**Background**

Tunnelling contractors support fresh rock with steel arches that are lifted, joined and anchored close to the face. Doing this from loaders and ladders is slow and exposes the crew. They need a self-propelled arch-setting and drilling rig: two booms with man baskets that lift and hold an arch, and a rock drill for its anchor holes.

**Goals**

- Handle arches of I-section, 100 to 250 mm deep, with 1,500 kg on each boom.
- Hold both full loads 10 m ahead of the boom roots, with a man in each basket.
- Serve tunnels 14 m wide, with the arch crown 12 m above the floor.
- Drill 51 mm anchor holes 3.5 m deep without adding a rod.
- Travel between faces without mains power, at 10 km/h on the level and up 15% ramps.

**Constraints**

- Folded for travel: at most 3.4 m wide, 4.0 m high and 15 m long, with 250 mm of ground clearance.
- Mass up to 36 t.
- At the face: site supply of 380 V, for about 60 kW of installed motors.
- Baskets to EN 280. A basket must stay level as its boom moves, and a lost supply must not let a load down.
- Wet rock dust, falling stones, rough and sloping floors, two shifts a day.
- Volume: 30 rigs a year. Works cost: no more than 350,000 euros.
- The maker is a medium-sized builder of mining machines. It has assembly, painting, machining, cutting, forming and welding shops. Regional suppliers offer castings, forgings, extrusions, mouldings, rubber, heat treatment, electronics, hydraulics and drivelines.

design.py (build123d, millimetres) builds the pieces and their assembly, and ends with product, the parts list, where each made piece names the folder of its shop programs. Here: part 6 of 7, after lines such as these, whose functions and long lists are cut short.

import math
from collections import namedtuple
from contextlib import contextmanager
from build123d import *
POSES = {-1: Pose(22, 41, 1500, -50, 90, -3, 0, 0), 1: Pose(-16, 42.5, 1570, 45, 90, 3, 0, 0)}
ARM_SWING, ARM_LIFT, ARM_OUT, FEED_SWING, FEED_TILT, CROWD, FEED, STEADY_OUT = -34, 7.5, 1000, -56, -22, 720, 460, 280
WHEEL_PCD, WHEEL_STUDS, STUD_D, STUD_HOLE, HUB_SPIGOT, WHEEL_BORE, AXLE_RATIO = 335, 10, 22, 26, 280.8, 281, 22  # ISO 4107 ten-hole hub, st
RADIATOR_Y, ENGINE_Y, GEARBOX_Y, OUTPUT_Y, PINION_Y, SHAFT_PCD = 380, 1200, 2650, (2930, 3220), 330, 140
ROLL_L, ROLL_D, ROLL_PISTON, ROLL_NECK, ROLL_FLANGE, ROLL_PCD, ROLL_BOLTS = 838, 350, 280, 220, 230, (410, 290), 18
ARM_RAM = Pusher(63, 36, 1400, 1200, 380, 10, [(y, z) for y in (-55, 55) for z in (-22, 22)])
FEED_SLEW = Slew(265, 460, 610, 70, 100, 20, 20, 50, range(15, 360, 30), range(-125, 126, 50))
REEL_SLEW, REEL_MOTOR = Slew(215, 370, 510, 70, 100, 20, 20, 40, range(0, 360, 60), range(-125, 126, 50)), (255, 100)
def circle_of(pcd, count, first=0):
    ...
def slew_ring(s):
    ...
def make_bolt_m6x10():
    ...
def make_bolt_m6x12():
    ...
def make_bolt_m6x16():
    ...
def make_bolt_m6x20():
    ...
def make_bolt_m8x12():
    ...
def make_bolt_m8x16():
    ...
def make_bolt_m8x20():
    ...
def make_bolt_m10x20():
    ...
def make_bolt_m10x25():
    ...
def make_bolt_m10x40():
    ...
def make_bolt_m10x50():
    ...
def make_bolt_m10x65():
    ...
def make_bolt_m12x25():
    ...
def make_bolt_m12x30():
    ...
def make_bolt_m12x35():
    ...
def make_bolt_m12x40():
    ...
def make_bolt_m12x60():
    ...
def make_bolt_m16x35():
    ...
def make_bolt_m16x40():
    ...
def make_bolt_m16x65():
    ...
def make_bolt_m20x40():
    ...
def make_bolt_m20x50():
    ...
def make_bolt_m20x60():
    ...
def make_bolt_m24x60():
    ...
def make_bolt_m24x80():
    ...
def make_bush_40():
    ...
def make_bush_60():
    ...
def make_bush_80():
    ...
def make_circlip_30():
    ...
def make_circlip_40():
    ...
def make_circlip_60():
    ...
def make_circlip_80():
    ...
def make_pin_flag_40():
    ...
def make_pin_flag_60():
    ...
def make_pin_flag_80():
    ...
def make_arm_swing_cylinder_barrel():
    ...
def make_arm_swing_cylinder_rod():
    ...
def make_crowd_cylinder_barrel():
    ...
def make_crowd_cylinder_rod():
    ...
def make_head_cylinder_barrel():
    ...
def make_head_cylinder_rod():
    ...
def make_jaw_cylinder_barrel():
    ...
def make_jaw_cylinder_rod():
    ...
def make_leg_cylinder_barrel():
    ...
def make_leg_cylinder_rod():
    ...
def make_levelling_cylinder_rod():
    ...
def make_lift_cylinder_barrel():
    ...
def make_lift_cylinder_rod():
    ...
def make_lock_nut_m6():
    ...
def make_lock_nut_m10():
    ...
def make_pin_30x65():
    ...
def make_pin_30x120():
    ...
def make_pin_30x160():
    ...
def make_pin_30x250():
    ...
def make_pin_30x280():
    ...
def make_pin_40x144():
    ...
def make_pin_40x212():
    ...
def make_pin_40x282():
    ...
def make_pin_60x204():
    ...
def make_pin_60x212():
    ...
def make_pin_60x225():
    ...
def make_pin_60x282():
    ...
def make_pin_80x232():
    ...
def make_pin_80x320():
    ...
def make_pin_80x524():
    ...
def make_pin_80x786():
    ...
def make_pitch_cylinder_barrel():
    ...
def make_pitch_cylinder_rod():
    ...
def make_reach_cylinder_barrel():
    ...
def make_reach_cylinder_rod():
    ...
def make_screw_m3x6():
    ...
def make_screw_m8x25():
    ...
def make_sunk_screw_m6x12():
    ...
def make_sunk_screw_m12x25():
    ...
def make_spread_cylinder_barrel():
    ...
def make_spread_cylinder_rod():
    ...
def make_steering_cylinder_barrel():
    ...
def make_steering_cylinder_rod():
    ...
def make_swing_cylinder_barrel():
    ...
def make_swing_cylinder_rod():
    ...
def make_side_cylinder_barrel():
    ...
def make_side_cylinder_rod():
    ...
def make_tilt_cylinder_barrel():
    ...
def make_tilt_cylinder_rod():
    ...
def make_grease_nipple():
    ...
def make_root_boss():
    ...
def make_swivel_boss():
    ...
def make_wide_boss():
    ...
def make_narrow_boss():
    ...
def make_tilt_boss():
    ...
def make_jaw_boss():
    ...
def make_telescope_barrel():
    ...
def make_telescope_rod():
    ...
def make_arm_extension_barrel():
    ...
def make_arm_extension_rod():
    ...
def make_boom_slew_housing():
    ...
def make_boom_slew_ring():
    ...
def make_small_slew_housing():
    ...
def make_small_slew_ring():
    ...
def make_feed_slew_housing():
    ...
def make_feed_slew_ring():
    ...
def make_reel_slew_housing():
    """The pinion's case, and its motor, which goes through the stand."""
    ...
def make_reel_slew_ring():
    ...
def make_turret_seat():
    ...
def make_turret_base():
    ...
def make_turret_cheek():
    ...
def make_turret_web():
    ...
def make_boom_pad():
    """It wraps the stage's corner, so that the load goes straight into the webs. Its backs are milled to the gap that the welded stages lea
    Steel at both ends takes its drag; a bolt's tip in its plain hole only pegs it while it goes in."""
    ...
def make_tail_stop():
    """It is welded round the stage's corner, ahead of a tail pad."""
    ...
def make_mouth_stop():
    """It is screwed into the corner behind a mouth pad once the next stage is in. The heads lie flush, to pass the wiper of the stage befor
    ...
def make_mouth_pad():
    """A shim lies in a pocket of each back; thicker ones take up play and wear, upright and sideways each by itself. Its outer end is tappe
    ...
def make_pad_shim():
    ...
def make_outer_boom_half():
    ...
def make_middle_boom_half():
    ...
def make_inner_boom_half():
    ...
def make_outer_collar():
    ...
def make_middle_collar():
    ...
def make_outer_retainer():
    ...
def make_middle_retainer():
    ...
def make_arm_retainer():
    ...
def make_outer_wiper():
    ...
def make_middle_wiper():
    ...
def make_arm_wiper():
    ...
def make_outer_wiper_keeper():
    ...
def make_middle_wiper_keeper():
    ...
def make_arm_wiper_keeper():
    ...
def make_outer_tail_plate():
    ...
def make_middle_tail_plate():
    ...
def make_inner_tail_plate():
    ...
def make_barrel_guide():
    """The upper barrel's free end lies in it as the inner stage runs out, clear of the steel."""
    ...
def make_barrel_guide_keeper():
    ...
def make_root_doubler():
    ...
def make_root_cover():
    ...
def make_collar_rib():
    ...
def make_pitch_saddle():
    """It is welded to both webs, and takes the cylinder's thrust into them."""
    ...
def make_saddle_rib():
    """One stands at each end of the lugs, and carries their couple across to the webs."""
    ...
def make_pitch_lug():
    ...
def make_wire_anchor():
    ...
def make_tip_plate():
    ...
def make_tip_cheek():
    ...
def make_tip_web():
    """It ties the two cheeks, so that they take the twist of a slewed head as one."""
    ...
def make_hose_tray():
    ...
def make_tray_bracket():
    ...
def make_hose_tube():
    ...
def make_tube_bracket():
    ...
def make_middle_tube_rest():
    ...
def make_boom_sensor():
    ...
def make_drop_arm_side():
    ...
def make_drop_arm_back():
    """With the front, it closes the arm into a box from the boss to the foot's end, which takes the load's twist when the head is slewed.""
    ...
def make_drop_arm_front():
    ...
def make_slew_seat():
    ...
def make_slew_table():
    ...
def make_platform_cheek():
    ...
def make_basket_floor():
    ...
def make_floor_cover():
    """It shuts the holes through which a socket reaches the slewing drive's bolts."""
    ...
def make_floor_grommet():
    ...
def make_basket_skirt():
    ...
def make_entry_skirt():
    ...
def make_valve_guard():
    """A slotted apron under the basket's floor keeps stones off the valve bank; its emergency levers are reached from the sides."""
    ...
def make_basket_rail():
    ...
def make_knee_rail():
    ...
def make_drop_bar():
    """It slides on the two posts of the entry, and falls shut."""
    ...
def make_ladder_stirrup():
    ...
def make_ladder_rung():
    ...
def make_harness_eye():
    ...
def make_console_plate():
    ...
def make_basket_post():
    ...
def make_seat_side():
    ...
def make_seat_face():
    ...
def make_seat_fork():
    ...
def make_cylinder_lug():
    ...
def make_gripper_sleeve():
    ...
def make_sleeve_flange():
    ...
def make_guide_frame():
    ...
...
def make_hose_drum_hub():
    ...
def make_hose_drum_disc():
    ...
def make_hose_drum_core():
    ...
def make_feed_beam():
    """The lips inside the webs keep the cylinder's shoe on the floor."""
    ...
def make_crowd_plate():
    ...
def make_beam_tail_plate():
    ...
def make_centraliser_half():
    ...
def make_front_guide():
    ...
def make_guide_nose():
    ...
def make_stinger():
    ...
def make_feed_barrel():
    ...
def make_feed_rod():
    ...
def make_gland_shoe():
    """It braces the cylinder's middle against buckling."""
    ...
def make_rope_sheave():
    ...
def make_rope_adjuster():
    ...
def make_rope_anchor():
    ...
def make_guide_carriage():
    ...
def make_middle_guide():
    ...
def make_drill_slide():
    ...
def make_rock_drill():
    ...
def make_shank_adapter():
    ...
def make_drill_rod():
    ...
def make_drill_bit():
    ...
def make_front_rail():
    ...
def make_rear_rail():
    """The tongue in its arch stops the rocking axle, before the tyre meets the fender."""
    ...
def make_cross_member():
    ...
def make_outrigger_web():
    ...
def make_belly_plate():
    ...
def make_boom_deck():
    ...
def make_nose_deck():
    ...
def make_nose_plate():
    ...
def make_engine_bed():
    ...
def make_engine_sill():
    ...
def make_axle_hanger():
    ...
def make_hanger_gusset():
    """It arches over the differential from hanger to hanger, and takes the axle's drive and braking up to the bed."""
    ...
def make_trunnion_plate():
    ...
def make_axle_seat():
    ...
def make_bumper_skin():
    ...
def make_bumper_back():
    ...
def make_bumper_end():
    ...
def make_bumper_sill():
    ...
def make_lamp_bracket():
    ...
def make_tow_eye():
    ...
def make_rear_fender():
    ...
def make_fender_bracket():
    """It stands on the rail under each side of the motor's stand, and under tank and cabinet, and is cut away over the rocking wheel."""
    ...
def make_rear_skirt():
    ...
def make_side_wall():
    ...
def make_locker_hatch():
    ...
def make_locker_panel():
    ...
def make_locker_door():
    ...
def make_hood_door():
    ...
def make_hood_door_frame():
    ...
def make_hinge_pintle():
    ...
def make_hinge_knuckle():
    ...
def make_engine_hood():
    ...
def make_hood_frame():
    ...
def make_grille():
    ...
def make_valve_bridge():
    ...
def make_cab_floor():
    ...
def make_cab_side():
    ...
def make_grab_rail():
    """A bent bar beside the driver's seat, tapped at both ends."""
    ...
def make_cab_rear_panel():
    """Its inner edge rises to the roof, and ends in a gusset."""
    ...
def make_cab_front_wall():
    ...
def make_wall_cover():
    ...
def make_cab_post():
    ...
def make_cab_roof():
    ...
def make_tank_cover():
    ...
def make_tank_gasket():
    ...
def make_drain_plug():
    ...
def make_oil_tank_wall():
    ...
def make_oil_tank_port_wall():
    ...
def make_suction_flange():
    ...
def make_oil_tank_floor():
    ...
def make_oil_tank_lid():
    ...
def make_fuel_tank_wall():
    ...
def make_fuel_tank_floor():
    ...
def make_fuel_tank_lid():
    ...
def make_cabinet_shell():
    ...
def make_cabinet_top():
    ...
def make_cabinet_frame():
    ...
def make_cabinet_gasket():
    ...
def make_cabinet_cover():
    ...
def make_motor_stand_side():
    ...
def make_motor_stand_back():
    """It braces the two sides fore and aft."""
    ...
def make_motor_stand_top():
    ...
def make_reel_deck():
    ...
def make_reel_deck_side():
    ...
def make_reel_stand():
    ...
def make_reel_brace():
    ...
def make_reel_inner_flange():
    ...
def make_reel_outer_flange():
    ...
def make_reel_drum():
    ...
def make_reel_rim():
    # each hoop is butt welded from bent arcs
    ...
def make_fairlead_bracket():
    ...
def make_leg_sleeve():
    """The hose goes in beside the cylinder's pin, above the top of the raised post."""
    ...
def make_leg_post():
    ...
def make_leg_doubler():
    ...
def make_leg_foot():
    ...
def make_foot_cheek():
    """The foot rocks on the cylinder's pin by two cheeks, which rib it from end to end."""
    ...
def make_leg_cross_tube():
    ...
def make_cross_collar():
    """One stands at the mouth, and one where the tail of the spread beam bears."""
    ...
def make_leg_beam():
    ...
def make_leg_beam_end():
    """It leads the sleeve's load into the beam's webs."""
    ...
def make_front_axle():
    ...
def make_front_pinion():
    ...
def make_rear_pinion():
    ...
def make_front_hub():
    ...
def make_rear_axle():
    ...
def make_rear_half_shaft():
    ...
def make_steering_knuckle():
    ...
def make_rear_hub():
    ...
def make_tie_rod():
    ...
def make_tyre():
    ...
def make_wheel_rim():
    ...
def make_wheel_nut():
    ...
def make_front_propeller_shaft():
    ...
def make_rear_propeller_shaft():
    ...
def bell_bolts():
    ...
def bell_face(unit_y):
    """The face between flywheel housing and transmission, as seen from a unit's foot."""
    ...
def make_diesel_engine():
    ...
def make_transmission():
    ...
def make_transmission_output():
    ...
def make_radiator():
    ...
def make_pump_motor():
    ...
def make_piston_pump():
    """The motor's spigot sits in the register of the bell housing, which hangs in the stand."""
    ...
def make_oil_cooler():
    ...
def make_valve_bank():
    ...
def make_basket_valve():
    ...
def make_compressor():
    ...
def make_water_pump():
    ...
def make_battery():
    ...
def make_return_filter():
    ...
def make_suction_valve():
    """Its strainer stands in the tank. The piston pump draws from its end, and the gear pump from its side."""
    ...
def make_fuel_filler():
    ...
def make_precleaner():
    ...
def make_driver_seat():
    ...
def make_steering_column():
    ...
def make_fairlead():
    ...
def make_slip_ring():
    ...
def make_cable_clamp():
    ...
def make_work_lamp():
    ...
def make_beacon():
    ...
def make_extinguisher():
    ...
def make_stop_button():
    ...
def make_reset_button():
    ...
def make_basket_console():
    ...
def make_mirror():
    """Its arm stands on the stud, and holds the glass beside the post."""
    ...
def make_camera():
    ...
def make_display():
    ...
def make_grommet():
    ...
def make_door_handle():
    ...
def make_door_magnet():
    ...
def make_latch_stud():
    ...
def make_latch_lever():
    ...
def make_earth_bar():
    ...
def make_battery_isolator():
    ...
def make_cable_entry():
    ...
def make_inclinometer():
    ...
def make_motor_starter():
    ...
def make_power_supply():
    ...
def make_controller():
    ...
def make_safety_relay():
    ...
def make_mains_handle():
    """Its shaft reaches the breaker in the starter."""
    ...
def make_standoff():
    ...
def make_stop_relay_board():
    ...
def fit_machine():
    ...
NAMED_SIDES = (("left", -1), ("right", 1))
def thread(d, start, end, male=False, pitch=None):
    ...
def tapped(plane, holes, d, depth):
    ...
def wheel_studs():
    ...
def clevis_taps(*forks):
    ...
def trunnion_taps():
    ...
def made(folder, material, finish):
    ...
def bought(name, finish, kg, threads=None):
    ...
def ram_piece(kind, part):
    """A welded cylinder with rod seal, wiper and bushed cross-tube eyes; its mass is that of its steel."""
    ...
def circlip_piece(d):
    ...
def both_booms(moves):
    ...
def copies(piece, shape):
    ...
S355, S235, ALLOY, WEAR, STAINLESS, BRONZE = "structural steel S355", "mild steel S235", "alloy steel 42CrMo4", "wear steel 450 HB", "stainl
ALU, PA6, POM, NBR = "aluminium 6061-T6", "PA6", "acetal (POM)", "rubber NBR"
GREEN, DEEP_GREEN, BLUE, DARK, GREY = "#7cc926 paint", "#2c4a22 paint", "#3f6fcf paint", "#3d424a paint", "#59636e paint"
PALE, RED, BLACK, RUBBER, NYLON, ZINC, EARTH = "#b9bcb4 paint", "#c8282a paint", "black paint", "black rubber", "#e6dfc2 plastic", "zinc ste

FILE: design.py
TELESCOPE_RAM = "hydraulic cylinder 100/63 x 2735, head flange, oil through the rod, feed-through tubes, counterbalance valve, 250 bar"
EXTENSION_RAM = "hydraulic cylinder 63/36 x 1200, head flange, oil through the rod, position transducer, counterbalance valve, 250 bar"
FEED_RAM = "hydraulic feed cylinder 63/50 x 2000, oil through the rod, sheave stud and fork, position transducer, counterbalance and 160 bar reducing valves"
BOOM_SLEW = "enclosed worm slewing drive 32 inch on a crossed roller bearing, 160:1, 40 kN m, with orbital hydraulic motor, brake and encoder"
HEAD_SLEW = "enclosed heavy twin-worm slewing drive 21 inch, 90:1, 48 kN m, with two orbital hydraulic motors, two brakes and encoder"
WRIST_SLEW = "enclosed heavy worm slewing drive 21 inch, 90:1, 28 kN m, with orbital hydraulic motor, brake and encoder"
REEL_DRIVE = "cable reel drive: slewing ring with 5:1 spur gear, free-running 50 ml orbital motor, cross-line relief valves set to 500 N m, and turns counter"
ROLL_ACTUATOR = "helical hydraulic rotary actuator, piston 280, 360 degrees, 69 kN m at 250 bar, with counterbalance valve and absolute encoder"
ROCK_DRILL = "hydraulic rock drill 18 kW with rotation motor 1000 N m and R38 shank adapter"
DRIVE_AXLE = "planetary drive axle 25 t with wet spring-applied brakes"
STEER_AXLE = "planetary steering drive axle 15 t on trunnions, with wet brakes"
TRANSMISSION = "hydromechanical transmission on rubber mounts: SAE 3 bell with splined input, pump, axial piston travel motor, two-speed drop box, 24 V CAN control with neutral valve, and gear pump for steering, brakes and legs"
WHEEL = "wheel: industrial tyre 14.00-24 on a ten-hole rim"
LATCH = "turn latch with sprung detent, stud M8"

MAKE_WAY = {"drill arm swing": 36, "drill arm lift": -12, "feed roll": 20, "feed swing": 50, "feed tilt": -FEED_TILT,
            "foot gripper pitch": -10, "foot gripper tilt": 15, "foot gripper jaw": 36}
SQUARE = both_booms({"gripper pitch": -2}) | {f"{side} head slew": -POSES[s].swing - POSES[s].slew for side, s in NAMED_SIDES}
STOOP = both_booms({"boom swing": 4, "head slew": -32, "gripper pitch": -108, "gripper swing": -3, "gripper reach": 300, "gripper tilt": 10, "gripper jaw": -6})
STOOP |= {f"{side} {name}": way * (POSES[s].pitch + 8) for side, s in NAMED_SIDES for name, way in (("boom pitch", -1), ("levelling", 1))}
GRIP = both_booms({"gripper tilt": 0, "gripper jaw": 20})
PRESS = {**both_booms({"middle stage": 400, "inner stage": 400, "gripper reach": 400}), "drill arm extension": 180, "feed crowd": 250, "foot gripper reach": 150}
SHOW = [
    {"move": MAKE_WAY | SQUARE, "seconds": 0.8},
    {"move": STOOP, "seconds": 1.3},
    {"move": GRIP, "seconds": 0.4},
    {"move": dict.fromkeys(STOOP, 0) | SQUARE | GRIP, "seconds": 1.3},
    {"move": dict.fromkeys(MAKE_WAY, 0) | PRESS, "seconds": 1.2},
    {"move": {"drill feed": 1500, "drill rotation": 180}, "seconds": 1, "steady": True},
]

if __name__ == "__main__":
    fit_machine()
    assembly = Compound(children=[
        *copies("Belly plate", make_belly_plate()),  # Belly plate
        *copies("Cross member", make_cross_member()),  # Cross member
        *copies("Front rail", make_front_rail()),  # Front rail
        *copies("Rear rail", make_rear_rail()),  # Rear rail
        *copies("Engine bed", make_engine_bed()),  # Engine bed
        *copies("Bumper back", make_bumper_back()),  # Bumper back
        *copies("Nose plate", make_nose_plate()),  # Nose plate
        *copies("Leg cross tube", make_leg_cross_tube()),  # Leg cross tube
        *copies("Cross collar", make_cross_collar()),  # Cross collar
        *copies("Nose deck", make_nose_deck()),  # Nose deck
        *copies("Axle hanger", make_axle_hanger()),  # Axle hanger
        *copies("Hanger gusset", make_hanger_gusset()),  # Hanger gusset
        *copies("Axle seat", make_axle_seat()),  # Axle seat
        *copies("Outrigger web", make_outrigger_web()),  # Outrigger web
        *copies("Leg sleeve", make_leg_sleeve()),  # Leg sleeve
        *copies("Leg doubler", make_leg_doubler()),  # Leg doubler
        *copies("Engine sill", make_engine_sill()),  # Engine sill
        *copies("Fender bracket", make_fender_bracket()),  # Fender bracket
        *copies("Rear fender", make_rear_fender()),  # Rear fender
        *copies("Boom deck", make_boom_deck()),  # Boom deck
        *copies("Cab floor", make_cab_floor()),  # Cab floor
        *copies("Reel deck", make_reel_deck()),  # Reel deck
        *copies("Cab post", make_cab_post()),  # Cab post
        *copies("Side wall", make_side_wall()),  # Side wall
        *copies("Rear skirt", make_rear_skirt()),  # Rear skirt
        *copies("Reel deck side", make_reel_deck_side()),  # Reel deck side
        *copies("Hinge pintle", make_hinge_pintle()),  # Hinge pintle
        *copies("Cab side", make_cab_side()),  # Cab side
        *copies("Bumper end", make_bumper_end()),  # Bumper end
        *copies("Bumper sill", make_bumper_sill()),  # Bumper sill
        *copies("Lamp bracket", make_lamp_bracket()),  # Lamp bracket
        *copies("Tow eye", make_tow_eye()),  # Tow eye
        *copies("Bumper skin", make_bumper_skin()),  # Bumper skin
        *copies("Cab rear panel", make_cab_rear_panel()),  # Cab rear panel
        *copies("Cab front wall", make_cab_front_wall()),  # Cab front wall

        *copies("Cab roof", make_cab_roof()),  # Cab roof
        *copies("Motor stand side", make_motor_stand_side()),  # Motor stand side
        *copies("Motor stand back", make_motor_stand_back()),  # Motor stand back
        *copies("Motor stand top", make_motor_stand_top()),  # Motor stand top
        *copies("Reel stand", make_reel_stand()),  # Reel stand
        *copies("Reel brace", make_reel_brace()),  # Reel brace
        *copies("Fairlead bracket", make_fairlead_bracket()),  # Fairlead bracket
        *copies("Cabinet shell", make_cabinet_shell()),  # Cabinet shell
        *copies("Cabinet frame", make_cabinet_frame()),  # Cabinet frame
        *copies("Cabinet top", make_cabinet_top()),  # Cabinet top
        *copies("Pedestal back", make_pedestal_back()),  # Pedestal back
        *copies("Pedestal lug", make_pedestal_lug()),  # Pedestal lug
        *copies("Pedestal gusset", make_pedestal_gusset()),  # Pedestal gusset
        *copies("Pedestal rib", make_pedestal_rib()),  # Pedestal rib
        *copies("Pedestal anchor", make_pedestal_anchor()),  # Pedestal anchor
        *copies("Anchor rib", make_anchor_rib()),  # Anchor rib
        *copies("Anchor lug", make_anchor_lug()),  # Anchor lug
        *copies("Turret seat", make_turret_seat()),  # Turret seat
        *copies("Leg foot", make_leg_foot()),  # Leg foot
        *copies("Foot cheek", make_foot_cheek()),  # Foot cheek
        *copies("Leg post", make_leg_post()),  # Leg post
        *copies("Leg cylinder barrel", make_leg_cylinder_barrel()),  # Leg cylinder barrel
        *copies("Leg cylinder rod", make_leg_cylinder_rod()),  # Leg cylinder rod
        *copies("Pin 60x225", make_pin_60x225()),  # Pin 60x225
        *copies("Circlip 60", make_circlip_60()),  # Circlip 60
        *copies("Pin 60x204", make_pin_60x204()),  # Pin 60x204
        *copies("Leg beam", make_leg_beam()),  # Leg beam
        *copies("Leg beam end", make_leg_beam_end()),  # Leg beam end
        *copies("Spread cylinder barrel", make_spread_cylinder_barrel()),  # Spread cylinder barrel
        *copies("Spread cylinder rod", make_spread_cylinder_rod()),  # Spread cylinder rod
        *copies("Pin 30x250", make_pin_30x250()),  # Pin 30x250
        *copies("Circlip 30", make_circlip_30()),  # Circlip 30
        *copies("Pin 30x280", make_pin_30x280()),  # Pin 30x280
        *copies("Rear axle", make_rear_axle()),  # Rear axle
        *copies("Rear pinion", make_rear_pinion()),  # Rear pinion
        *copies("Steering knuckle", make_steering_knuckle()),  # Steering knuckle
        *copies("Rear hub", make_rear_hub()),  # Rear hub
        *copies("Rear half shaft", make_rear_half_shaft()),  # Rear half shaft
        *copies("Steering cylinder barrel", make_steering_cylinder_barrel()),  # Steering cylinder barrel
        *copies("Steering cylinder rod", make_steering_cylinder_rod()),  # Steering cylinder rod
        *copies("Pin 40x144", make_pin_40x144()),  # Pin 40x144
        *copies("Pin flag 40", make_pin_flag_40()),  # Pin flag 40
        *copies("Bolt M8x20", make_bolt_m8x20()),  # Bolt M8x20
        *copies("Circlip 40", make_circlip_40()),  # Circlip 40
        *copies("Grease nipple", make_grease_nipple()),  # Grease nipple
        *copies("Tie rod", make_tie_rod()),  # Tie rod
        *copies("Trunnion plate", make_trunnion_plate()),  # Trunnion plate
        *copies("Bush 80", make_bush_80()),  # Bush 80
        *copies("Bolt M20x60", make_bolt_m20x60()),  # Bolt M20x60
        *copies("Rear propeller shaft", make_rear_propeller_shaft()),  # Rear propeller shaft
        *copies("Transmission", make_transmission()),  # Transmission
        *copies("Transmission output", make_transmission_output()),  # Transmission output
        *copies("Bolt M16x40", make_bolt_m16x40()),  # Bolt M16x40
        *copies("Front propeller shaft", make_front_propeller_shaft()),  # Front propeller shaft
        *copies("Front axle", make_front_axle()),  # Front axle
        *copies("Front pinion", make_front_pinion()),  # Front pinion
        *copies("Front hub", make_front_hub()),  # Front hub
        *copies("Bolt M20x50", make_bolt_m20x50()),  # Bolt M20x50
        *copies("Bolt M12x25", make_bolt_m12x25()),  # Bolt M12x25
        *copies("Diesel engine", make_diesel_engine()),  # Diesel engine
        *copies("Radiator", make_radiator()),  # Radiator
        *copies("Wheel rim", make_wheel_rim()),  # Wheel rim
        *copies("Tyre", make_tyre()),  # Tyre
        *copies("Wheel nut", make_wheel_nut()),  # Wheel nut
        *copies("Reel slew housing", make_reel_slew_housing()),  # Reel slew housing
        *copies("Reel slew ring", make_reel_slew_ring()),  # Reel slew ring
        *copies("Bolt M20x40", make_bolt_m20x40()),  # Bolt M20x40
        *copies("Reel inner flange", make_reel_inner_flange()),  # Reel inner flange
        *copies("Reel rim", make_reel_rim()),  # Reel rim
        *copies("Reel drum", make_reel_drum()),  # Reel drum
        *copies("Reel outer flange", make_reel_outer_flange()),  # Reel outer flange
        *copies("Cable clamp", make_cable_clamp()),  # Cable clamp
        *copies("Bolt M8x16", make_bolt_m8x16()),  # Bolt M8x16
        *copies("Slip ring", make_slip_ring()),  # Slip ring
        *copies("Bolt M10x25", make_bolt_m10x25()),  # Bolt M10x25
        *copies("Piston pump", make_piston_pump()),  # Piston pump
        *copies("Pump motor", make_pump_motor()),  # Pump motor
        *copies("Bolt M16x65", make_bolt_m16x65()),  # Bolt M16x65
        *copies("Valve bridge", make_valve_bridge()),  # Valve bridge
        *copies("Oil cooler", make_oil_cooler()),  # Oil cooler
        *copies("Lock nut M10", make_lock_nut_m10()),  # Lock nut M10
        *copies("Valve bank", make_valve_bank()),  # Valve bank
        *copies("Oil tank floor", make_oil_tank_floor()),  # Oil tank floor
        *copies("Oil tank wall", make_oil_tank_wall()),  # Oil tank wall
        *copies("Oil tank port wall", make_oil_tank_port_wall()),  # Oil tank port wall
        *copies("Suction flange", make_suction_flange()),  # Suction flange
        *copies("Suction valve", make_suction_valve()),  # Suction valve
        *copies("Oil tank lid", make_oil_tank_lid()),  # Oil tank lid
        *copies("Return filter", make_return_filter()),  # Return filter
        *copies("Tank gasket", make_tank_gasket()),  # Tank gasket
        *copies("Tank cover", make_tank_cover()),  # Tank cover
        *copies("Bolt M10x20", make_bolt_m10x20()),  # Bolt M10x20
        *copies("Drain plug", make_drain_plug()),  # Drain plug
        *copies("Display", make_display()),  # Display
        *copies("Bolt M6x20", make_bolt_m6x20()),  # Bolt M6x20
        *copies("Lock nut M6", make_lock_nut_m6()),  # Lock nut M6
        *copies("Stop button", make_stop_button()),  # Stop button
        *copies("Reset button", make_reset_button()),  # Reset button
        *copies("Steering column", make_steering_column()),  # Steering column
        *copies("Driver seat", make_driver_seat()),  # Driver seat
        *copies("Grommet", make_grommet()),  # Grommet
        *copies("Wall cover", make_wall_cover()),  # Wall cover
        *copies("Grab rail", make_grab_rail()),  # Grab rail
        *copies("Bolt M6x10", make_bolt_m6x10()),  # Bolt M6x10
        *copies("Engine hood", make_engine_hood()),  # Engine hood
        *copies("Hood frame", make_hood_frame()),  # Hood frame
        *copies("Hood door frame", make_hood_door_frame()),  # Hood door frame
        *copies("Door magnet", make_door_magnet()),  # Door magnet
        *copies("Hood door", make_hood_door()),  # Hood door
        *copies("Hinge knuckle", make_hinge_knuckle()),  # Hinge knuckle
        *copies("Latch stud", make_latch_stud()),  # Latch stud
        *copies("Latch lever", make_latch_lever()),  # Latch lever
        *copies("Grille", make_grille()),  # Grille
        *copies("Bolt M8x12", make_bolt_m8x12()),  # Bolt M8x12
        *copies("Precleaner", make_precleaner()),  # Precleaner
        *copies("Bolt M6x16", make_bolt_m6x16()),  # Bolt M6x16
        *copies("Beacon", make_beacon()),  # Beacon
        *copies("Fairlead", make_fairlead()),  # Fairlead
        *copies("Inclinometer", make_inclinometer()),  # Inclinometer
        *copies("Bolt M6x12", make_bolt_m6x12()),  # Bolt M6x12
        *copies("Camera", make_camera()),  # Camera
        *copies("Extinguisher", make_extinguisher()),  # Extinguisher
        *copies("Mirror", make_mirror()),  # Mirror
        *copies("Work lamp", make_work_lamp()),  # Work lamp
        *copies("Motor starter", make_motor_starter()),  # Motor starter
        *copies("Power supply", make_power_supply()),  # Power supply
        *copies("Controller", make_controller()),  # Controller
        *copies("Safety relay", make_safety_relay()),  # Safety relay
        *copies("Earth bar", make_earth_bar()),  # Earth bar
        *copies("Cable entry", make_cable_entry()),  # Cable entry
        *copies("Standoff", make_standoff()),  # Standoff
        *copies("Stop relay board", make_stop_relay_board()),  # Stop relay board
        *copies("Screw M3x6", make_screw_m3x6()),  # Screw M3x6
        *copies("Screw M8x25", make_screw_m8x25()),  # Screw M8x25
        *copies("Sunk screw M6x12", make_sunk_screw_m6x12()),  # Sunk screw M6x12
        *copies("Sunk screw M12x25", make_sunk_screw_m12x25()),  # Sunk screw M12x25
        *copies("Cabinet gasket", make_cabinet_gasket()),  # Cabinet gasket
        *copies("Cabinet cover", make_cabinet_cover()),  # Cabinet cover
        *copies("Mains handle", make_mains_handle()),  # Mains handle
        *copies("Fuel tank floor", make_fuel_tank_floor()),  # Fuel tank floor
        *copies("Fuel tank wall", make_fuel_tank_wall()),  # Fuel tank wall
        *copies("Fuel tank lid", make_fuel_tank_lid()),  # Fuel tank lid
        *copies("Fuel filler", make_fuel_filler()),  # Fuel filler
        *copies("Compressor", make_compressor()),  # Compressor
        *copies("Battery isolator", make_battery_isolator()),  # Battery isolator
        *copies("Water pump", make_water_pump()),  # Water pump
        *copies("Battery", make_battery()),  # Battery
        *copies("Locker panel", make_locker_panel()),  # Locker panel
        *copies("Locker hatch", make_locker_hatch()),  # Locker hatch
        *copies("Door handle", make_door_handle()),  # Door handle
        *copies("Locker door", make_locker_door()),  # Locker door
        *copies("Root boss", make_root_boss()),  # Root boss
        *copies("Swivel boss", make_swivel_boss()),  # Swivel boss
        *copies("Swivel diaphragm", make_swivel_diaphragm()),  # Swivel diaphragm
        *copies("Swivel front web", make_swivel_front_web()),  # Swivel front web
        *copies("Swivel rear web", make_swivel_rear_web()),  # Swivel rear web
        *copies("Swivel cheek", make_swivel_cheek()),  # Swivel cheek
        *copies("Swivel lug", make_swivel_lug()),  # Swivel lug
        *copies("Pin 80x524", make_pin_80x524()),  # Pin 80x524
        *copies("Pin 80x786", make_pin_80x786()),  # Pin 80x786
        *copies("Pin flag 80", make_pin_flag_80()),  # Pin flag 80
        *copies("Bolt M16x35", make_bolt_m16x35()),  # Bolt M16x35
        *copies("Circlip 80", make_circlip_80()),  # Circlip 80
        *copies("Arm swing cylinder barrel", make_arm_swing_cylinder_barrel()),  # Arm swing cylinder barrel
        *copies("Arm swing cylinder rod", make_arm_swing_cylinder_rod()),  # Arm swing cylinder rod
        *copies("Pin 60x282", make_pin_60x282()),  # Pin 60x282
        *copies("Pin flag 60", make_pin_flag_60()),  # Pin flag 60
        *copies("Arm inner half", make_arm_inner_half()),  # Arm inner half
        *copies("Arm inner tail", make_arm_inner_tail()),  # Arm inner tail
        *copies("Arm tip flange", make_arm_tip_flange()),  # Arm tip flange
        *copies("Boom pad", make_boom_pad()),  # Boom pad
        *copies("Tail stop", make_tail_stop()),  # Tail stop
        *copies("Bolt M12x60", make_bolt_m12x60()),  # Bolt M12x60
        *copies("Arm extension rod", make_arm_extension_rod()),  # Arm extension rod
        *copies("Arm extension barrel", make_arm_extension_barrel()),  # Arm extension barrel
        *copies("Bolt M10x40", make_bolt_m10x40()),  # Bolt M10x40
        *copies("Arm outer half", make_arm_outer_half()),  # Arm outer half
        *copies("Arm outer tail", make_arm_outer_tail()),  # Arm outer tail
        *copies("Arm doubler", make_arm_doubler()),  # Arm doubler
        *copies("Arm collar", make_arm_collar()),  # Arm collar
        *copies("Lift lug", make_lift_lug()),  # Lift lug
        *copies("Bolt M24x60", make_bolt_m24x60()),  # Bolt M24x60
        *copies("Arm retainer", make_arm_retainer()),  # Arm retainer
        *copies("Arm wiper", make_arm_wiper()),  # Arm wiper
        *copies("Arm wiper keeper", make_arm_wiper_keeper()),  # Arm wiper keeper
        *copies("Mouth pad", make_mouth_pad()),  # Mouth pad
        *copies("Mouth stop", make_mouth_stop()),  # Mouth stop
        *copies("Pad shim", make_pad_shim()),  # Pad shim
        *copies("Bolt M12x30", make_bolt_m12x30()),  # Bolt M12x30
        *copies("Lift cylinder barrel", make_lift_cylinder_barrel()),  # Lift cylinder barrel
        *copies("Lift cylinder rod", make_lift_cylinder_rod()),  # Lift cylinder rod
        *copies("Pin 80x320", make_pin_80x320()),  # Pin 80x320
        *copies("Pin 60x212", make_pin_60x212()),  # Pin 60x212
        *copies("Roll actuator shaft", make_roll_actuator_shaft()),  # Roll actuator shaft
        *copies("Roll actuator housing", make_roll_actuator_housing()),  # Roll actuator housing
        *copies("Wrist plate", make_wrist_plate()),  # Wrist plate
        *copies("Wrist rib", make_wrist_rib()),  # Wrist rib
        *copies("Wrist rear rib", make_wrist_rear_rib()),  # Wrist rear rib
        *copies("Wrist seat", make_wrist_seat()),  # Wrist seat
        *copies("Feed slew housing", make_feed_slew_housing()),  # Feed slew housing
        *copies("Feed slew ring", make_feed_slew_ring()),  # Feed slew ring
        *copies("Feed table", make_feed_table()),  # Feed table
        *copies("Feed fork", make_feed_fork()),  # Feed fork
        *copies("Fork front web", make_fork_front_web()),  # Fork front web
        *copies("Fork rear web", make_fork_rear_web()),  # Fork rear web
        *copies("Fork cap", make_fork_cap()),  # Fork cap
        *copies("Gripper post", make_gripper_post()),  # Gripper post
        *copies("Tilt boss", make_tilt_boss()),  # Tilt boss
        *copies("Post tail", make_post_tail()),  # Post tail
        *copies("Tilt bracket", make_tilt_bracket()),  # Tilt bracket
        *copies("Bush 40", make_bush_40()),  # Bush 40
        *copies("Guide keeper", make_guide_keeper()),  # Guide keeper
        *copies("Post pad", make_post_pad()),  # Post pad
        *copies("Slider keeper", make_slider_keeper()),  # Slider keeper
        *copies("Reach cylinder barrel", make_reach_cylinder_barrel()),  # Reach cylinder barrel
        *copies("Reach cylinder rod", make_reach_cylinder_rod()),  # Reach cylinder rod
        *copies("Pin 30x120", make_pin_30x120()),  # Pin 30x120
        *copies("Gripper sleeve", make_gripper_sleeve()),  # Gripper sleeve
        *copies("Narrow boss", make_narrow_boss()),  # Narrow boss
        *copies("Sleeve flange", make_sleeve_flange()),  # Sleeve flange
        *copies("Guide frame", make_guide_frame()),  # Guide frame
        *copies("Cylinder lug", make_cylinder_lug()),  # Cylinder lug
        *copies("Bush 60", make_bush_60()),  # Bush 60
        *copies("Pin 30x160", make_pin_30x160()),  # Pin 30x160
        *copies("Gripper cheek", make_gripper_cheek()),  # Gripper cheek
        *copies("Fixed jaw", make_fixed_jaw()),  # Fixed jaw
        *copies("Gripper table", make_gripper_table()),  # Gripper table
        *copies("Jaw boss", make_jaw_boss()),  # Jaw boss
        *copies("Moving jaw", make_moving_jaw()),  # Moving jaw
        *copies("Jaw bar", make_jaw_bar()),  # Jaw bar
        *copies("Jaw pad", make_jaw_pad()),  # Jaw pad
        *copies("Pin 40x282", make_pin_40x282()),  # Pin 40x282
        *copies("Jaw cylinder barrel", make_jaw_cylinder_barrel()),  # Jaw cylinder barrel
        *copies("Jaw cylinder rod", make_jaw_cylinder_rod()),  # Jaw cylinder rod
        *copies("Pin 40x212", make_pin_40x212()),  # Pin 40x212
        *copies("Tilt cylinder barrel", make_tilt_cylinder_barrel()),  # Tilt cylinder barrel
        *copies("Tilt cylinder rod", make_tilt_cylinder_rod()),  # Tilt cylinder rod
        *copies("Swing cylinder barrel", make_swing_cylinder_barrel()),  # Swing cylinder barrel
        *copies("Swing cylinder rod", make_swing_cylinder_rod()),  # Swing cylinder rod
        *copies("Side cylinder barrel", make_side_cylinder_barrel()),  # Side cylinder barrel
        *copies("Side cylinder rod", make_side_cylinder_rod()),  # Side cylinder rod
        *copies("Cradle side", make_cradle_side()),  # Cradle side
        *copies("Cradle shoe", make_cradle_shoe()),  # Cradle shoe
        *copies("Drum arm", make_drum_arm()),  # Drum arm
        *copies("Hose drum hub", make_hose_drum_hub()),  # Hose drum hub
        *copies("Hose drum disc", make_hose_drum_disc()),  # Hose drum disc
        *copies("Hose drum core", make_hose_drum_core()),  # Hose drum core
        *copies("Feed beam", make_feed_beam()),  # Feed beam
        *copies("Feed rod", make_feed_rod()),  # Feed rod
        *copies("Feed barrel", make_feed_barrel()),  # Feed barrel
        *copies("Gland shoe", make_gland_shoe()),  # Gland shoe
        *copies("Rope sheave", make_rope_sheave()),  # Rope sheave
        *copies("Pin 30x65", make_pin_30x65()),  # Pin 30x65
        *copies("Drum carriage", make_drum_carriage()),  # Drum carriage
        *copies("Drum link", make_drum_link()),  # Drum link
        *copies("Drum post", make_drum_post()),  # Drum post
        *copies("Gib", make_gib()),  # Gib
        *copies("Gib keeper", make_gib_keeper()),  # Gib keeper
        *copies("Bolt M10x50", make_bolt_m10x50()),  # Bolt M10x50
        *copies("Bolt M10x65", make_bolt_m10x65()),  # Bolt M10x65
        *copies("Hose bracket", make_hose_bracket()),  # Hose bracket
        *copies("Guide carriage", make_guide_carriage()),  # Guide carriage
        *copies("Middle guide", make_middle_guide()),  # Middle guide
        *copies("Drill slide", make_drill_slide()),  # Drill slide
        *copies("Rope anchor", make_rope_anchor()),  # Rope anchor
        *copies("Rock drill", make_rock_drill()),  # Rock drill
        *copies("Shank adapter", make_shank_adapter()),  # Shank adapter
        *copies("Bolt M12x40", make_bolt_m12x40()),  # Bolt M12x40
        *copies("Beam tail plate", make_beam_tail_plate()),  # Beam tail plate
        *copies("Front guide", make_front_guide()),  # Front guide
        *copies("Guide nose", make_guide_nose()),  # Guide nose
        *copies("Stinger", make_stinger()),  # Stinger
        *copies("Rope adjuster", make_rope_adjuster()),  # Rope adjuster
        *copies("Drill rod", make_drill_rod()),  # Drill rod
        *copies("Drill bit", make_drill_bit()),  # Drill bit
        *copies("Centraliser half", make_centraliser_half()),  # Centraliser half
        *copies("Crowd plate", make_crowd_plate()),  # Crowd plate
        *copies("Bolt M12x35", make_bolt_m12x35()),  # Bolt M12x35
        *copies("Crowd cylinder barrel", make_crowd_cylinder_barrel()),  # Crowd cylinder barrel
        *copies("Crowd cylinder rod", make_crowd_cylinder_rod()),  # Crowd cylinder rod
        *copies("Basket valve", make_basket_valve()),  # Basket valve
        *copies("Boom slew housing", make_boom_slew_housing()),  # Boom slew housing
        *copies("Boom slew ring", make_boom_slew_ring()),  # Boom slew ring
        *copies("Bolt M24x80", make_bolt_m24x80()),  # Bolt M24x80
        *copies("Turret base", make_turret_base()),  # Turret base
        *copies("Turret web", make_turret_web()),  # Turret web
        *copies("Turret cheek", make_turret_cheek()),  # Turret cheek
        *copies("Inner boom half", make_inner_boom_half()),  # Inner boom half
        *copies("Inner tail plate", make_inner_tail_plate()),  # Inner tail plate
        *copies("Barrel guide", make_barrel_guide()),  # Barrel guide
        *copies("Barrel guide keeper", make_barrel_guide_keeper()),  # Barrel guide keeper
        *copies("Tip plate", make_tip_plate()),  # Tip plate
        *copies("Wire anchor", make_wire_anchor()),  # Wire anchor
        *copies("Tip cheek", make_tip_cheek()),  # Tip cheek
        *copies("Tip web", make_tip_web()),  # Tip web
        *copies("Tube bracket", make_tube_bracket()),  # Tube bracket
        *copies("Hose tube", make_hose_tube()),  # Hose tube
        *copies("Telescope rod", make_telescope_rod()),  # Telescope rod
        *copies("Telescope barrel", make_telescope_barrel()),  # Telescope barrel
        *copies("Middle boom half", make_middle_boom_half()),  # Middle boom half
        *copies("Middle tail plate", make_middle_tail_plate()),  # Middle tail plate
        *copies("Middle collar", make_middle_collar()),  # Middle collar
        *copies("Collar rib", make_collar_rib()),  # Collar rib
        *copies("Middle tube rest", make_middle_tube_rest()),  # Middle tube rest
        *copies("Middle retainer", make_middle_retainer()),  # Middle retainer
        *copies("Middle wiper", make_middle_wiper()),  # Middle wiper
        *copies("Middle wiper keeper", make_middle_wiper_keeper()),  # Middle wiper keeper
        *copies("Outer boom half", make_outer_boom_half()),  # Outer boom half
        *copies("Outer tail plate", make_outer_tail_plate()),  # Outer tail plate
        *copies("Root doubler", make_root_doubler()),  # Root doubler
        *copies("Outer collar", make_outer_collar()),  # Outer collar
        *copies("Pitch saddle", make_pitch_saddle()),  # Pitch saddle
        *copies("Pitch lug", make_pitch_lug()),  # Pitch lug
        *copies("Saddle rib", make_saddle_rib()),  # Saddle rib
        *copies("Tray bracket", make_tray_bracket()),  # Tray bracket
        *copies("Hose tray", make_hose_tray()),  # Hose tray
        *copies("Outer retainer", make_outer_retainer()),  # Outer retainer
        *copies("Outer wiper", make_outer_wiper()),  # Outer wiper
        *copies("Outer wiper keeper", make_outer_wiper_keeper()),  # Outer wiper keeper
        *copies("Boom sensor", make_boom_sensor()),  # Boom sensor
        *copies("Root cover", make_root_cover()),  # Root cover
        *copies("Pitch cylinder barrel", make_pitch_cylinder_barrel()),  # Pitch cylinder barrel
        *copies("Pitch cylinder rod", make_pitch_cylinder_rod()),  # Pitch cylinder rod
        *copies("Pin 80x232", make_pin_80x232()),  # Pin 80x232
        *copies("Wide boss", make_wide_boss()),  # Wide boss
        *copies("Drop arm side", make_drop_arm_side()),  # Drop arm side
        *copies("Drop arm back", make_drop_arm_back()),  # Drop arm back
        *copies("Drop arm front", make_drop_arm_front()),  # Drop arm front
        *copies("Slew seat", make_slew_seat()),  # Slew seat
        *copies("Head cylinder barrel", make_head_cylinder_barrel()),  # Head cylinder barrel
        *copies("Head cylinder rod", make_head_cylinder_rod()),  # Head cylinder rod
        *copies("Levelling cylinder rod", make_levelling_cylinder_rod()),  # Levelling cylinder rod
        *copies("Small slew housing", make_small_slew_housing()),  # Small slew housing
        *copies("Small slew ring", make_small_slew_ring()),  # Small slew ring
        *copies("Slew table", make_slew_table()),  # Slew table
        *copies("Platform cheek", make_platform_cheek()),  # Platform cheek
        *copies("Basket floor", make_basket_floor()),  # Basket floor
        *copies("Floor cover", make_floor_cover()),  # Floor cover
        *copies("Floor grommet", make_floor_grommet()),  # Floor grommet
        *copies("Ladder stirrup", make_ladder_stirrup()),  # Ladder stirrup
        *copies("Ladder rung", make_ladder_rung()),  # Ladder rung
        *copies("Harness eye", make_harness_eye()),  # Harness eye
        *copies("Basket skirt", make_basket_skirt()),  # Basket skirt
        *copies("Entry skirt", make_entry_skirt()),  # Entry skirt
        *copies("Valve guard", make_valve_guard()),  # Valve guard
        *copies("Basket rail", make_basket_rail()),  # Basket rail
        *copies("Knee rail", make_knee_rail()),  # Knee rail
        *copies("Basket post", make_basket_post()),  # Basket post
        *copies("Drop bar", make_drop_bar()),  # Drop bar
        *copies("Console plate", make_console_plate()),  # Console plate
        *copies("Basket console", make_basket_console()),  # Basket console
        *copies("Seat side", make_seat_side()),  # Seat side
        *copies("Seat face", make_seat_face()),  # Seat face
        *copies("Seat fork", make_seat_fork()),  # Seat fork
    ])

    product = {
        "name": "Two-boom tunnel arch setter with drill arm",
        "yearly": 30,
        "pieces": {
            "Belly plate": made("belly_plate", S355, DARK),
            "Cross member": made("cross_member", S355, DARK),
            "Front rail": made("front_rail", S355, DARK),
            "Rear rail": made("rear_rail", S355, DARK),
            "Engine bed": made("engine_bed", S355, DARK),
            "Bumper back": made("bumper_back", S355, DARK),
            "Nose plate": made("nose_plate", S355, BLUE),
            "Leg cross tube": made("leg_cross_tube", S355, DARK),
            "Cross collar": made("cross_collar", S355, DARK),
            "Nose deck": made("nose_deck", S355, BLUE),
            "Axle hanger": made("axle_hanger", S355, DARK),
            "Hanger gusset": made("hanger_gusset", S355, DARK),
            "Axle seat": made("axle_seat", S355, DARK),
            "Outrigger web": made("outrigger_web", S355, BLUE),
            "Leg sleeve": made("leg_sleeve", S355, DARK),
            "Leg doubler": made("leg_doubler", S355, DARK),
            "Engine sill": made("engine_sill", S355, BLUE),
            "Fender bracket": made("fender_bracket", S355, DARK),
            "Rear fender": made("rear_fender", S235, BLUE),
            "Boom deck": made("boom_deck", S355, BLUE),
            "Cab floor": made("cab_floor", S235, BLUE),
            "Reel deck": made("reel_deck", S235, BLUE),
            "Cab post": made("cab_post", S235, BLUE),
            "Side wall": made("side_wall", S235, BLUE),
            "Rear skirt": made("rear_skirt", S235, BLUE),
            "Reel deck side": made("reel_deck_side", S235, BLUE),
            "Hinge pintle": made("hinge_pintle", S235, BLUE),
            "Cab side": made("cab_side", S235, BLUE),
            "Bumper end": made("bumper_end", S235, DARK),
            "Bumper sill": made("bumper_sill", S235, DARK),
            "Lamp bracket": made("lamp_bracket", S235, DARK),
            "Tow eye": made("tow_eye", S355, DARK),
            "Bumper skin": made("bumper_skin", S235, DARK),
            "Cab rear panel": made("cab_rear_panel", S235, BLUE),
            "Cab front wall": made("cab_front_wall", S235, BLUE),
            "Cab roof": made("cab_roof", S235, BLUE),
            "Motor stand side": made("motor_stand_side", S235, DARK),
            "Motor stand back": made("motor_stand_back", S235, DARK),
            "Motor stand top": made("motor_stand_top", S235, DARK),
            "Reel stand": made("reel_stand", S355, GREEN),
            "Reel brace": made("reel_brace", S355, GREEN),
            "Fairlead bracket": made("fairlead_bracket", S235, GREEN),
            "Cabinet shell": made("cabinet_shell", S235, BLUE),
            "Cabinet frame": made("cabinet_frame", S235, BLUE),
            "Cabinet top": made("cabinet_top", S235, BLUE),
            "Pedestal back": made("pedestal_back", S355, DARK),
            "Pedestal lug": made("pedestal_lug", S355, DARK),
            "Pedestal gusset": made("pedestal_gusset", S355, DARK),
            "Pedestal rib": made("pedestal_rib", S355, DARK),
            "Pedestal anchor": made("pedestal_anchor", S355, DARK),
            "Anchor rib": made("anchor_rib", S355, DARK),
            "Anchor lug": made("anchor_lug", S355, DARK),
            "Turret seat": made("turret_seat", S355, BLUE),
            "Leg foot": made("leg_foot", S355, DARK),
            "Foot cheek": made("foot_cheek", S355, DARK),
            "Leg post": made("leg_post", S355, DARK),
            "Leg cylinder barrel": ram_piece("Leg", "barrel"),
            "Leg cylinder rod": ram_piece("Leg", "rod"),
            "Pin 60x225": made("pin_60x225", ALLOY, "steel"),
            "Circlip 60": circlip_piece(60),
            "Pin 60x204": made("pin_60x204", ALLOY, "steel"),
            "Leg beam": made("leg_beam", S355, DARK),
            "Leg beam end": made("leg_beam_end", S355, DARK),
            "Spread cylinder barrel": ram_piece("Spread", "barrel"),
            "Spread cylinder rod": ram_piece("Spread", "rod"),
            "Pin 30x250": made("pin_30x250", ALLOY, "steel"),
            "Circlip 30": circlip_piece(30),
            "Pin 30x280": made("pin_30x280", ALLOY, "steel"),
            "Rear axle": bought(STEER_AXLE, DARK, 540, clevis_taps("steering base") + trunnion_taps()),
            "Rear pinion": bought(STEER_AXLE, "steel", 10),
            "Steering knuckle": bought(STEER_AXLE, DARK, 75, clevis_taps("steering arm", "tie arm")),
            "Rear hub": bought(STEER_AXLE, DARK, 95, wheel_studs()),
            "Rear half shaft": bought(STEER_AXLE, "steel", 15),
            "Steering cylinder barrel": ram_piece("Steering", "barrel"),
            "Steering cylinder rod": ram_piece("Steering", "rod"),
            "Pin 40x144": made("pin_40x144", ALLOY, "steel"),
            "Pin flag 40": made("pin_flag_40", S355, "steel"),
            "Bolt M8x20": {"bought": "ISO4017 M8x20"},
            "Circlip 40": circlip_piece(40),
            "Grease nipple": bought("grease nipple DIN 71412 A, M10 x 1", ZINC, 0.008, [thread(10, (0, 0, 0), (0, 0, -6), True, 1)]),
            "Tie rod": bought("adjustable steering tie rod, 1900 between centres, with sealed spherical plain bearings GE40 and spacers", DARK, 26),
            "Trunnion plate": made("trunnion_plate", S355, DARK),
            "Bush 80": made("bush_80", BRONZE, "bronze"),
            "Bolt M20x60": {"bought": "ISO4017 M20x60"},
            "Rear propeller shaft": bought("short cardan shaft, 8 kN m, flange and splined yoke", BLACK, 16),
            "Transmission": bought(TRANSMISSION, GREY, 400),
            "Transmission output": bought(TRANSMISSION, "steel", 16, [t for z in (25, OUTPUT_Y[1] - OUTPUT_Y[0]) for t in tapped(Plane.XY.offset(z), circle_of(SHAFT_PCD, 4, 45), 12, 25)]),
            "Bolt M16x40": {"bought": "ISO4017 M16x40"},
            "Front propeller shaft": bought("cardan shaft, 8 kN m, flanged both ends, with slip joint", BLACK, 70),
            "Front axle": bought(DRIVE_AXLE, DARK, 560),
            "Front pinion": bought(DRIVE_AXLE, "steel", 14, tapped(Plane.XY.offset(PINION_Y), circle_of(SHAFT_PCD, 4, 45), 12, 20)),
            "Front hub": bought(DRIVE_AXLE, DARK, 115, wheel_studs()),
            "Bolt M20x50": {"bought": "ISO4017 M20x50"},
            "Bolt M12x25": {"bought": "ISO4017 M12x25"},
            "Diesel engine": bought("six-cylinder turbo diesel 129 kW with starter, 28 V alternator, silencer and rubber mounts, SAE 3 housing with splined flywheel coupling", GREY, 640, tapped(bell_face(ENGINE_Y), bell_bolts(), 10, 20)),
            "Radiator": bought("engine radiator with charge air cooler", "aluminium", 95),
            "Wheel rim": bought(WHEEL, GREY, 75),
            "Tyre": bought(WHEEL, RUBBER, 150),

            "Wheel nut": bought("wheel nut M22 x 1.5 with captive washer, DIN 74361 H", ZINC, 0.15, [thread(STUD_D, (0, 0, 0), (0, 0, 27), pitch=1.5)]),
            "Reel slew housing": bought(REEL_DRIVE, GREEN, 42),
            "Reel slew ring": bought(REEL_DRIVE, DARK, 40, tapped(Plane.XY.offset(REEL_SLEW.height), slew_ring(REEL_SLEW), REEL_SLEW.bolt, 38)),
            "Bolt M20x40": {"bought": "ISO4017 M20x40"},
            "Reel inner flange": made("reel_inner_flange", S235, GREEN),
            "Reel rim": made("reel_rim", S235, GREEN),
            "Reel drum": made("reel_drum", S235, GREEN),
            "Reel outer flange": made("reel_outer_flange", S235, GREEN),
            "Cable clamp": bought("strain relief clamp for 42 mm cable, on a foot", "aluminium", 0.5),
            "Bolt M8x16": {"bought": "ISO4017 M8x16"},
            "Slip ring": bought("enclosed slip ring, 4 poles, 380 V 150 A", GREEN, 9),
            "Bolt M10x25": {"bought": "ISO4017 M10x25"},
            "Piston pump": bought("axial piston pump 105 ml, 250 bar, power limited, SAE C, with bell housing and keyed coupling", BLACK, 95),
            "Pump motor": bought("IEC induction motor 250M V1 with rain cap, 55 kW, 1480 rpm, 380 V 103 A", GREY, 400),
            "Bolt M16x65": {"bought": "ISO4017 M16x65"},
            "Valve bridge": made("valve_bridge", S235, DARK),
            "Oil cooler": bought("oil cooler with 24 V 200 W fan and 10 micron pressure filter", GREY, 60),
            "Lock nut M10": {"bought": "ISO7040 M10"},
            "Valve bank": bought("load-sensing proportional valve bank, 8 sections with pilot dump valve, CAN, 24 V 4 A", BLACK, 42),
            "Oil tank floor": made("oil_tank_floor", S235, BLUE),
            "Oil tank wall": made("oil_tank_wall", S235, BLUE),
            "Oil tank port wall": made("oil_tank_port_wall", S235, BLUE),
            "Suction flange": made("suction_flange", S235, BLUE),
            "Suction valve": bought("suction shut-off valve SAE 2 1/2 inch, with coarse strainer, 1 inch side outlet and open switch", BLACK, 6),
            "Oil tank lid": made("oil_tank_lid", S235, BLUE),
            "Return filter": bought("tank-top return filter 10 micron, with breather, level and temperature switch", BLACK, 6),
            "Tank gasket": made("tank_gasket", NBR, RUBBER),
            "Tank cover": made("tank_cover", S235, BLUE),
            "Bolt M10x20": {"bought": "ISO4017 M10x20"},
            "Drain plug": bought("magnetic drain plug M16 with bonded seal", ZINC, 0.05, [thread(16, (0, 0, 0), (0, 0, -10), True)]),
            "Display": bought("7 inch CAN display with camera input, and radio remote receiver with two stop contacts, 24 V", "black plastic", 1.2),
            "Bolt M6x20": {"bought": "ISO4017 M6x20"},
            "Lock nut M6": {"bought": "ISO7040 M6"},
            "Stop button": bought("emergency stop station, 40 mm head, 2 NC", "red plastic", 0.25),
            "Reset button": bought("push button station, blue, 1 NO, 24 V", "grey plastic", 0.2),
            "Steering column": bought("steering column with wheel, orbital valve, gear lever, brake pedal valve and 24 V parking brake valve", "black plastic", 24),
            "Driver seat": bought("suspension seat with belt and seat switch", "black plastic", 32),
            "Grommet": {**bought("open rubber grommet for a 36 mm hole in 4 mm sheet", RUBBER, 0.008), "material": NBR},
            "Wall cover": made("wall_cover", S235, BLUE),
            "Grab rail": made("grab_rail", S235, BLUE),
            "Bolt M6x10": {"bought": "ISO4017 M6x10"},
            "Engine hood": made("engine_hood", S235, BLUE),
            "Hood frame": made("hood_frame", S235, BLUE),
            "Hood door frame": made("hood_door_frame", S235, BLUE),
            "Door magnet": bought("ferrite pot magnet 20, 30 N, stud M6", ZINC, 0.015, [thread(6, (0, 0, 0), (0, 0, -6), True)]),
            "Hood door": made("hood_door", S235, BLUE),
            "Hinge knuckle": made("hinge_knuckle", S235, BLUE),
            "Latch stud": bought(LATCH, ZINC, 0.06, [thread(8, (0, 0, 0), (0, 0, -6), True)]),
            "Latch lever": bought(LATCH, ZINC, 0.1),
            "Grille": made("grille", S235, BLUE),
            "Bolt M8x12": {"bought": "ISO4017 M8x12"},
            "Precleaner": bought("engine air precleaner with rain cap", BLACK, 3),
            "Bolt M6x16": {"bought": "ISO4017 M6x16"},
            "Beacon": bought("amber LED beacon 24 V 10 W with travel alarm", "#f08a10 plastic", 0.7),
            "Fairlead": bought("four-roller cable fairlead, opening 240 x 220", ZINC, 12),
            "Inclinometer": bought("two-axis, two-channel safety inclinometer, CANopen Safety, 24 V", "black plastic", 0.2),
            "Bolt M6x12": {"bought": "ISO4017 M6x12"},
            "Camera": bought("vehicle camera 24 V 3 W, stud M10", "black plastic", 0.3, [thread(10, (0, 0, 0), (0, 0, -12), True)]),
            "Extinguisher": bought("dry powder fire extinguisher 2 kg in floor bracket", RED, 4),
            "Mirror": bought("round convex mirror 220 on an arm, stud M8", "grey plastic", 0.8, [thread(8, (0, 0, 0), (0, 0, -8), True)]),
            "Work lamp": bought("LED work lamp 24 V 48 W, stud M10", "white plastic", 0.8, [thread(10, (0, 0, 0), (0, 0, -12), True)]),
            "Motor starter": bought("star-delta starter 55 kW with 160 A breaker, earth-leakage and phase relays, 24 V coils and mirror contacts", "grey plastic", 14),
            "Power supply": bought("battery charger and fused distributor, 380 V to 24 V 40 A", "aluminium", 4),
            "Controller": bought("mobile safety controller PL d with load moment limiter, 2 CAN, 24 V", "aluminium", 1.3),
            "Safety relay": bought("safety relay PL e, 24 V, two channels with cross-fault detection, monitored manual reset, feedback loop, force-guided 6 A contacts", "yellow plastic", 0.35),
            "Earth bar": bought("protective earth bar, 8 ways to 35 mm2", "brass", 0.3),
            "Cable entry": {**bought("rubber cable entry frame for a 420 x 70 slot in 4 mm sheet", RUBBER, 0.1), "material": NBR},
            "Standoff": bought("hexagon standoff M3 x 10, male and female", "brass", 0.002, [thread(3, (0, 0, 0), (0, 0, -5), True), thread(3, (0, 0, 10), (0, 0, 4))]),
            "Stop relay board": made("stop_relay_board", "FR4", "green plastic"),
            "Screw M3x6": {"bought": "ISO4762 M3x6"},
            "Screw M8x25": {"bought": "ISO4762 M8x25"},
            "Sunk screw M6x12": {"bought": "ISO10642 M6x12"},
            "Sunk screw M12x25": {"bought": "ISO10642 M12x25"},
            "Cabinet gasket": made("cabinet_gasket", NBR, RUBBER),
            "Cabinet cover": made("cabinet_cover", S235, BLUE),
            "Mains handle": bought("door-coupled rotary handle for the 160 A breaker, IP65, lockable, with shaft and cover interlock", "red plastic", 0.4),
            "Fuel tank floor": made("fuel_tank_floor", S235, DARK),
            "Fuel tank wall": made("fuel_tank_wall", S235, DARK),
            "Fuel tank lid": made("fuel_tank_lid", S235, DARK),
            "Fuel filler": bought("fuel filler with cap, pick-up and level sender", BLACK, 1),
            "Compressor": bought("flushing air compressor 380 V 3 kW", GREY, 70),
            "Battery isolator": bought("battery isolator 24 V with 400 A starter fuse and 60 A supply fuse", "red plastic", 1.2),
            "Water pump": bought("flushing water pump 380 V 2.2 kW, 12 bar", GREY, 40),
            "Battery": bought("starter battery 12 V 180 Ah in hold-down tray", "black plastic", 48),
            "Locker panel": made("locker_panel", S235, BLUE),
            "Locker hatch": made("locker_hatch", S235, BLUE),
            "Door handle": bought("bridge handle, holes 120 apart", ZINC, 0.2),
            "Locker door": made("locker_door", S235, BLUE),
            "Root boss": made("root_boss", S355, GREEN),
            "Swivel boss": made("swivel_boss", S355, GREEN),
            "Swivel diaphragm": made("swivel_diaphragm", S355, GREEN),
            "Swivel front web": made("swivel_front_web", S355, GREEN),
            "Swivel rear web": made("swivel_rear_web", S355, GREEN),
            "Swivel cheek": made("swivel_cheek", S355, GREEN),
            "Swivel lug": made("swivel_lug", S355, GREEN),
            "Pin 80x524": made("pin_80x524", ALLOY, "steel"),
            "Pin 80x786": made("pin_80x786", ALLOY, "steel"),
            "Pin flag 80": made("pin_flag_80", S355, "steel"),
            "Bolt M16x35": {"bought": "ISO4017 M16x35"},
            "Circlip 80": circlip_piece(80),
            "Arm swing cylinder barrel": ram_piece("Arm swing", "barrel"),
            "Arm swing cylinder rod": ram_piece("Arm swing", "rod"),
            "Pin 60x282": made("pin_60x282", ALLOY, "steel"),
            "Pin flag 60": made("pin_flag_60", S355, "steel"),
            "Arm inner half": made("arm_inner_half", S355, PALE),
            "Arm inner tail": made("arm_inner_tail", S355, PALE),
            "Arm tip flange": made("arm_tip_flange", S355, GREEN),
            "Boom pad": made("boom_pad", PA6, NYLON),
            "Tail stop": made("tail_stop", S355, GREEN),
            "Bolt M12x60": {"bought": "ISO4017 M12x60"},
            "Arm extension rod": bought(EXTENSION_RAM, "chrome", 15, [thread(24, (-ARM_RAM.tail, 0, 0), (50 - ARM_RAM.tail, 0, 0))]),
            "Arm extension barrel": bought(EXTENSION_RAM, DARK, 19),
            "Bolt M10x40": {"bought": "ISO4017 M10x40"},
            "Arm outer half": made("arm_outer_half", S355, GREEN),
            "Arm outer tail": made("arm_outer_tail", S355, GREEN),
            "Arm doubler": made("arm_doubler", S355, GREEN),
            "Arm collar": made("arm_collar", S355, GREEN),
            "Lift lug": made("lift_lug", S355, GREEN),
            "Bolt M24x60": {"bought": "ISO4017 M24x60"},
            "Arm retainer": made("arm_retainer", S355, GREEN),
            "Arm wiper": made("arm_wiper", NBR, RUBBER),
            "Arm wiper keeper": made("arm_wiper_keeper", S235, GREEN),
            "Mouth pad": made("mouth_pad", PA6, NYLON),
            "Mouth stop": made("mouth_stop", S355, DARK),
            "Pad shim": made("pad_shim", STAINLESS, "steel"),
            "Bolt M12x30": {"bought": "ISO4017 M12x30"},
            "Lift cylinder barrel": ram_piece("Lift", "barrel"),
            "Lift cylinder rod": ram_piece("Lift", "rod"),
            "Pin 80x320": made("pin_80x320", ALLOY, "steel"),
            "Pin 60x212": made("pin_60x212", ALLOY, "steel"),
            "Roll actuator shaft": bought(ROLL_ACTUATOR, DARK, 225),
            "Roll actuator housing": bought(ROLL_ACTUATOR, GREEN, 285, tapped(Plane.YZ.offset(ROLL_L), circle_of(ROLL_PCD[1], ROLL_BOLTS), 20, 38)),
            "Wrist plate": made("wrist_plate", S355, GREEN),
            "Wrist rib": made("wrist_rib", S355, GREEN),
            "Wrist rear rib": made("wrist_rear_rib", S355, GREEN),
            "Wrist seat": made("wrist_seat", S355, GREEN),
            "Feed slew housing": bought(WRIST_SLEW, GREEN, 90),
            "Feed slew ring": bought(WRIST_SLEW, DARK, 70, tapped(Plane.XY.offset(FEED_SLEW.height), slew_ring(FEED_SLEW), FEED_SLEW.bolt, 38)),
            "Feed table": made("feed_table", S355, GREEN),
            "Feed fork": made("feed_fork", S355, GREEN),
            "Fork front web": made("fork_front_web", S355, GREEN),
            "Fork rear web": made("fork_rear_web", S355, GREEN),
            "Fork cap": made("fork_cap", S355, GREEN),
            "Gripper post": made("gripper_post", S355, GREEN),
            "Tilt boss": made("tilt_boss", S355, GREEN),
            "Post tail": made("post_tail", S355, GREEN),
            "Tilt bracket": made("tilt_bracket", S355, GREEN),
            "Bush 40": made("bush_40", BRONZE, "bronze"),
            "Guide keeper": made("guide_keeper", S235, GREEN),
            "Post pad": made("post_pad", PA6, NYLON),
            "Slider keeper": made("slider_keeper", S235, GREEN),
            "Reach cylinder barrel": ram_piece("Reach", "barrel"),
            "Reach cylinder rod": ram_piece("Reach", "rod"),
            "Pin 30x120": made("pin_30x120", ALLOY, "steel"),
            "Gripper sleeve": made("gripper_sleeve", S355, GREEN),
            "Narrow boss": made("narrow_boss", S355, GREEN),
            "Sleeve flange": made("sleeve_flange", S355, GREEN),
            "Guide frame": made("guide_frame", S355, GREEN),
            "Cylinder lug": made("cylinder_lug", S355, GREEN),
            "Bush 60": made("bush_60", BRONZE, "bronze"),
            "Pin 30x160": made("pin_30x160", ALLOY, "steel"),
            "Gripper cheek": made("gripper_cheek", S355, GREEN),
            "Fixed jaw": made("fixed_jaw", S355, GREEN),
            "Gripper table": made("gripper_table", S355, GREEN),
            "Jaw boss": made("jaw_boss", S355, GREEN),
            "Moving jaw": made("moving_jaw", S355, GREEN),
            "Jaw bar": made("jaw_bar", WEAR, "blackened steel"),
            "Jaw pad": made("jaw_pad", WEAR, "blackened steel"),
            "Pin 40x282": made("pin_40x282", ALLOY, "steel"),
            "Jaw cylinder barrel": ram_piece("Jaw", "barrel"),
            "Jaw cylinder rod": ram_piece("Jaw", "rod"),
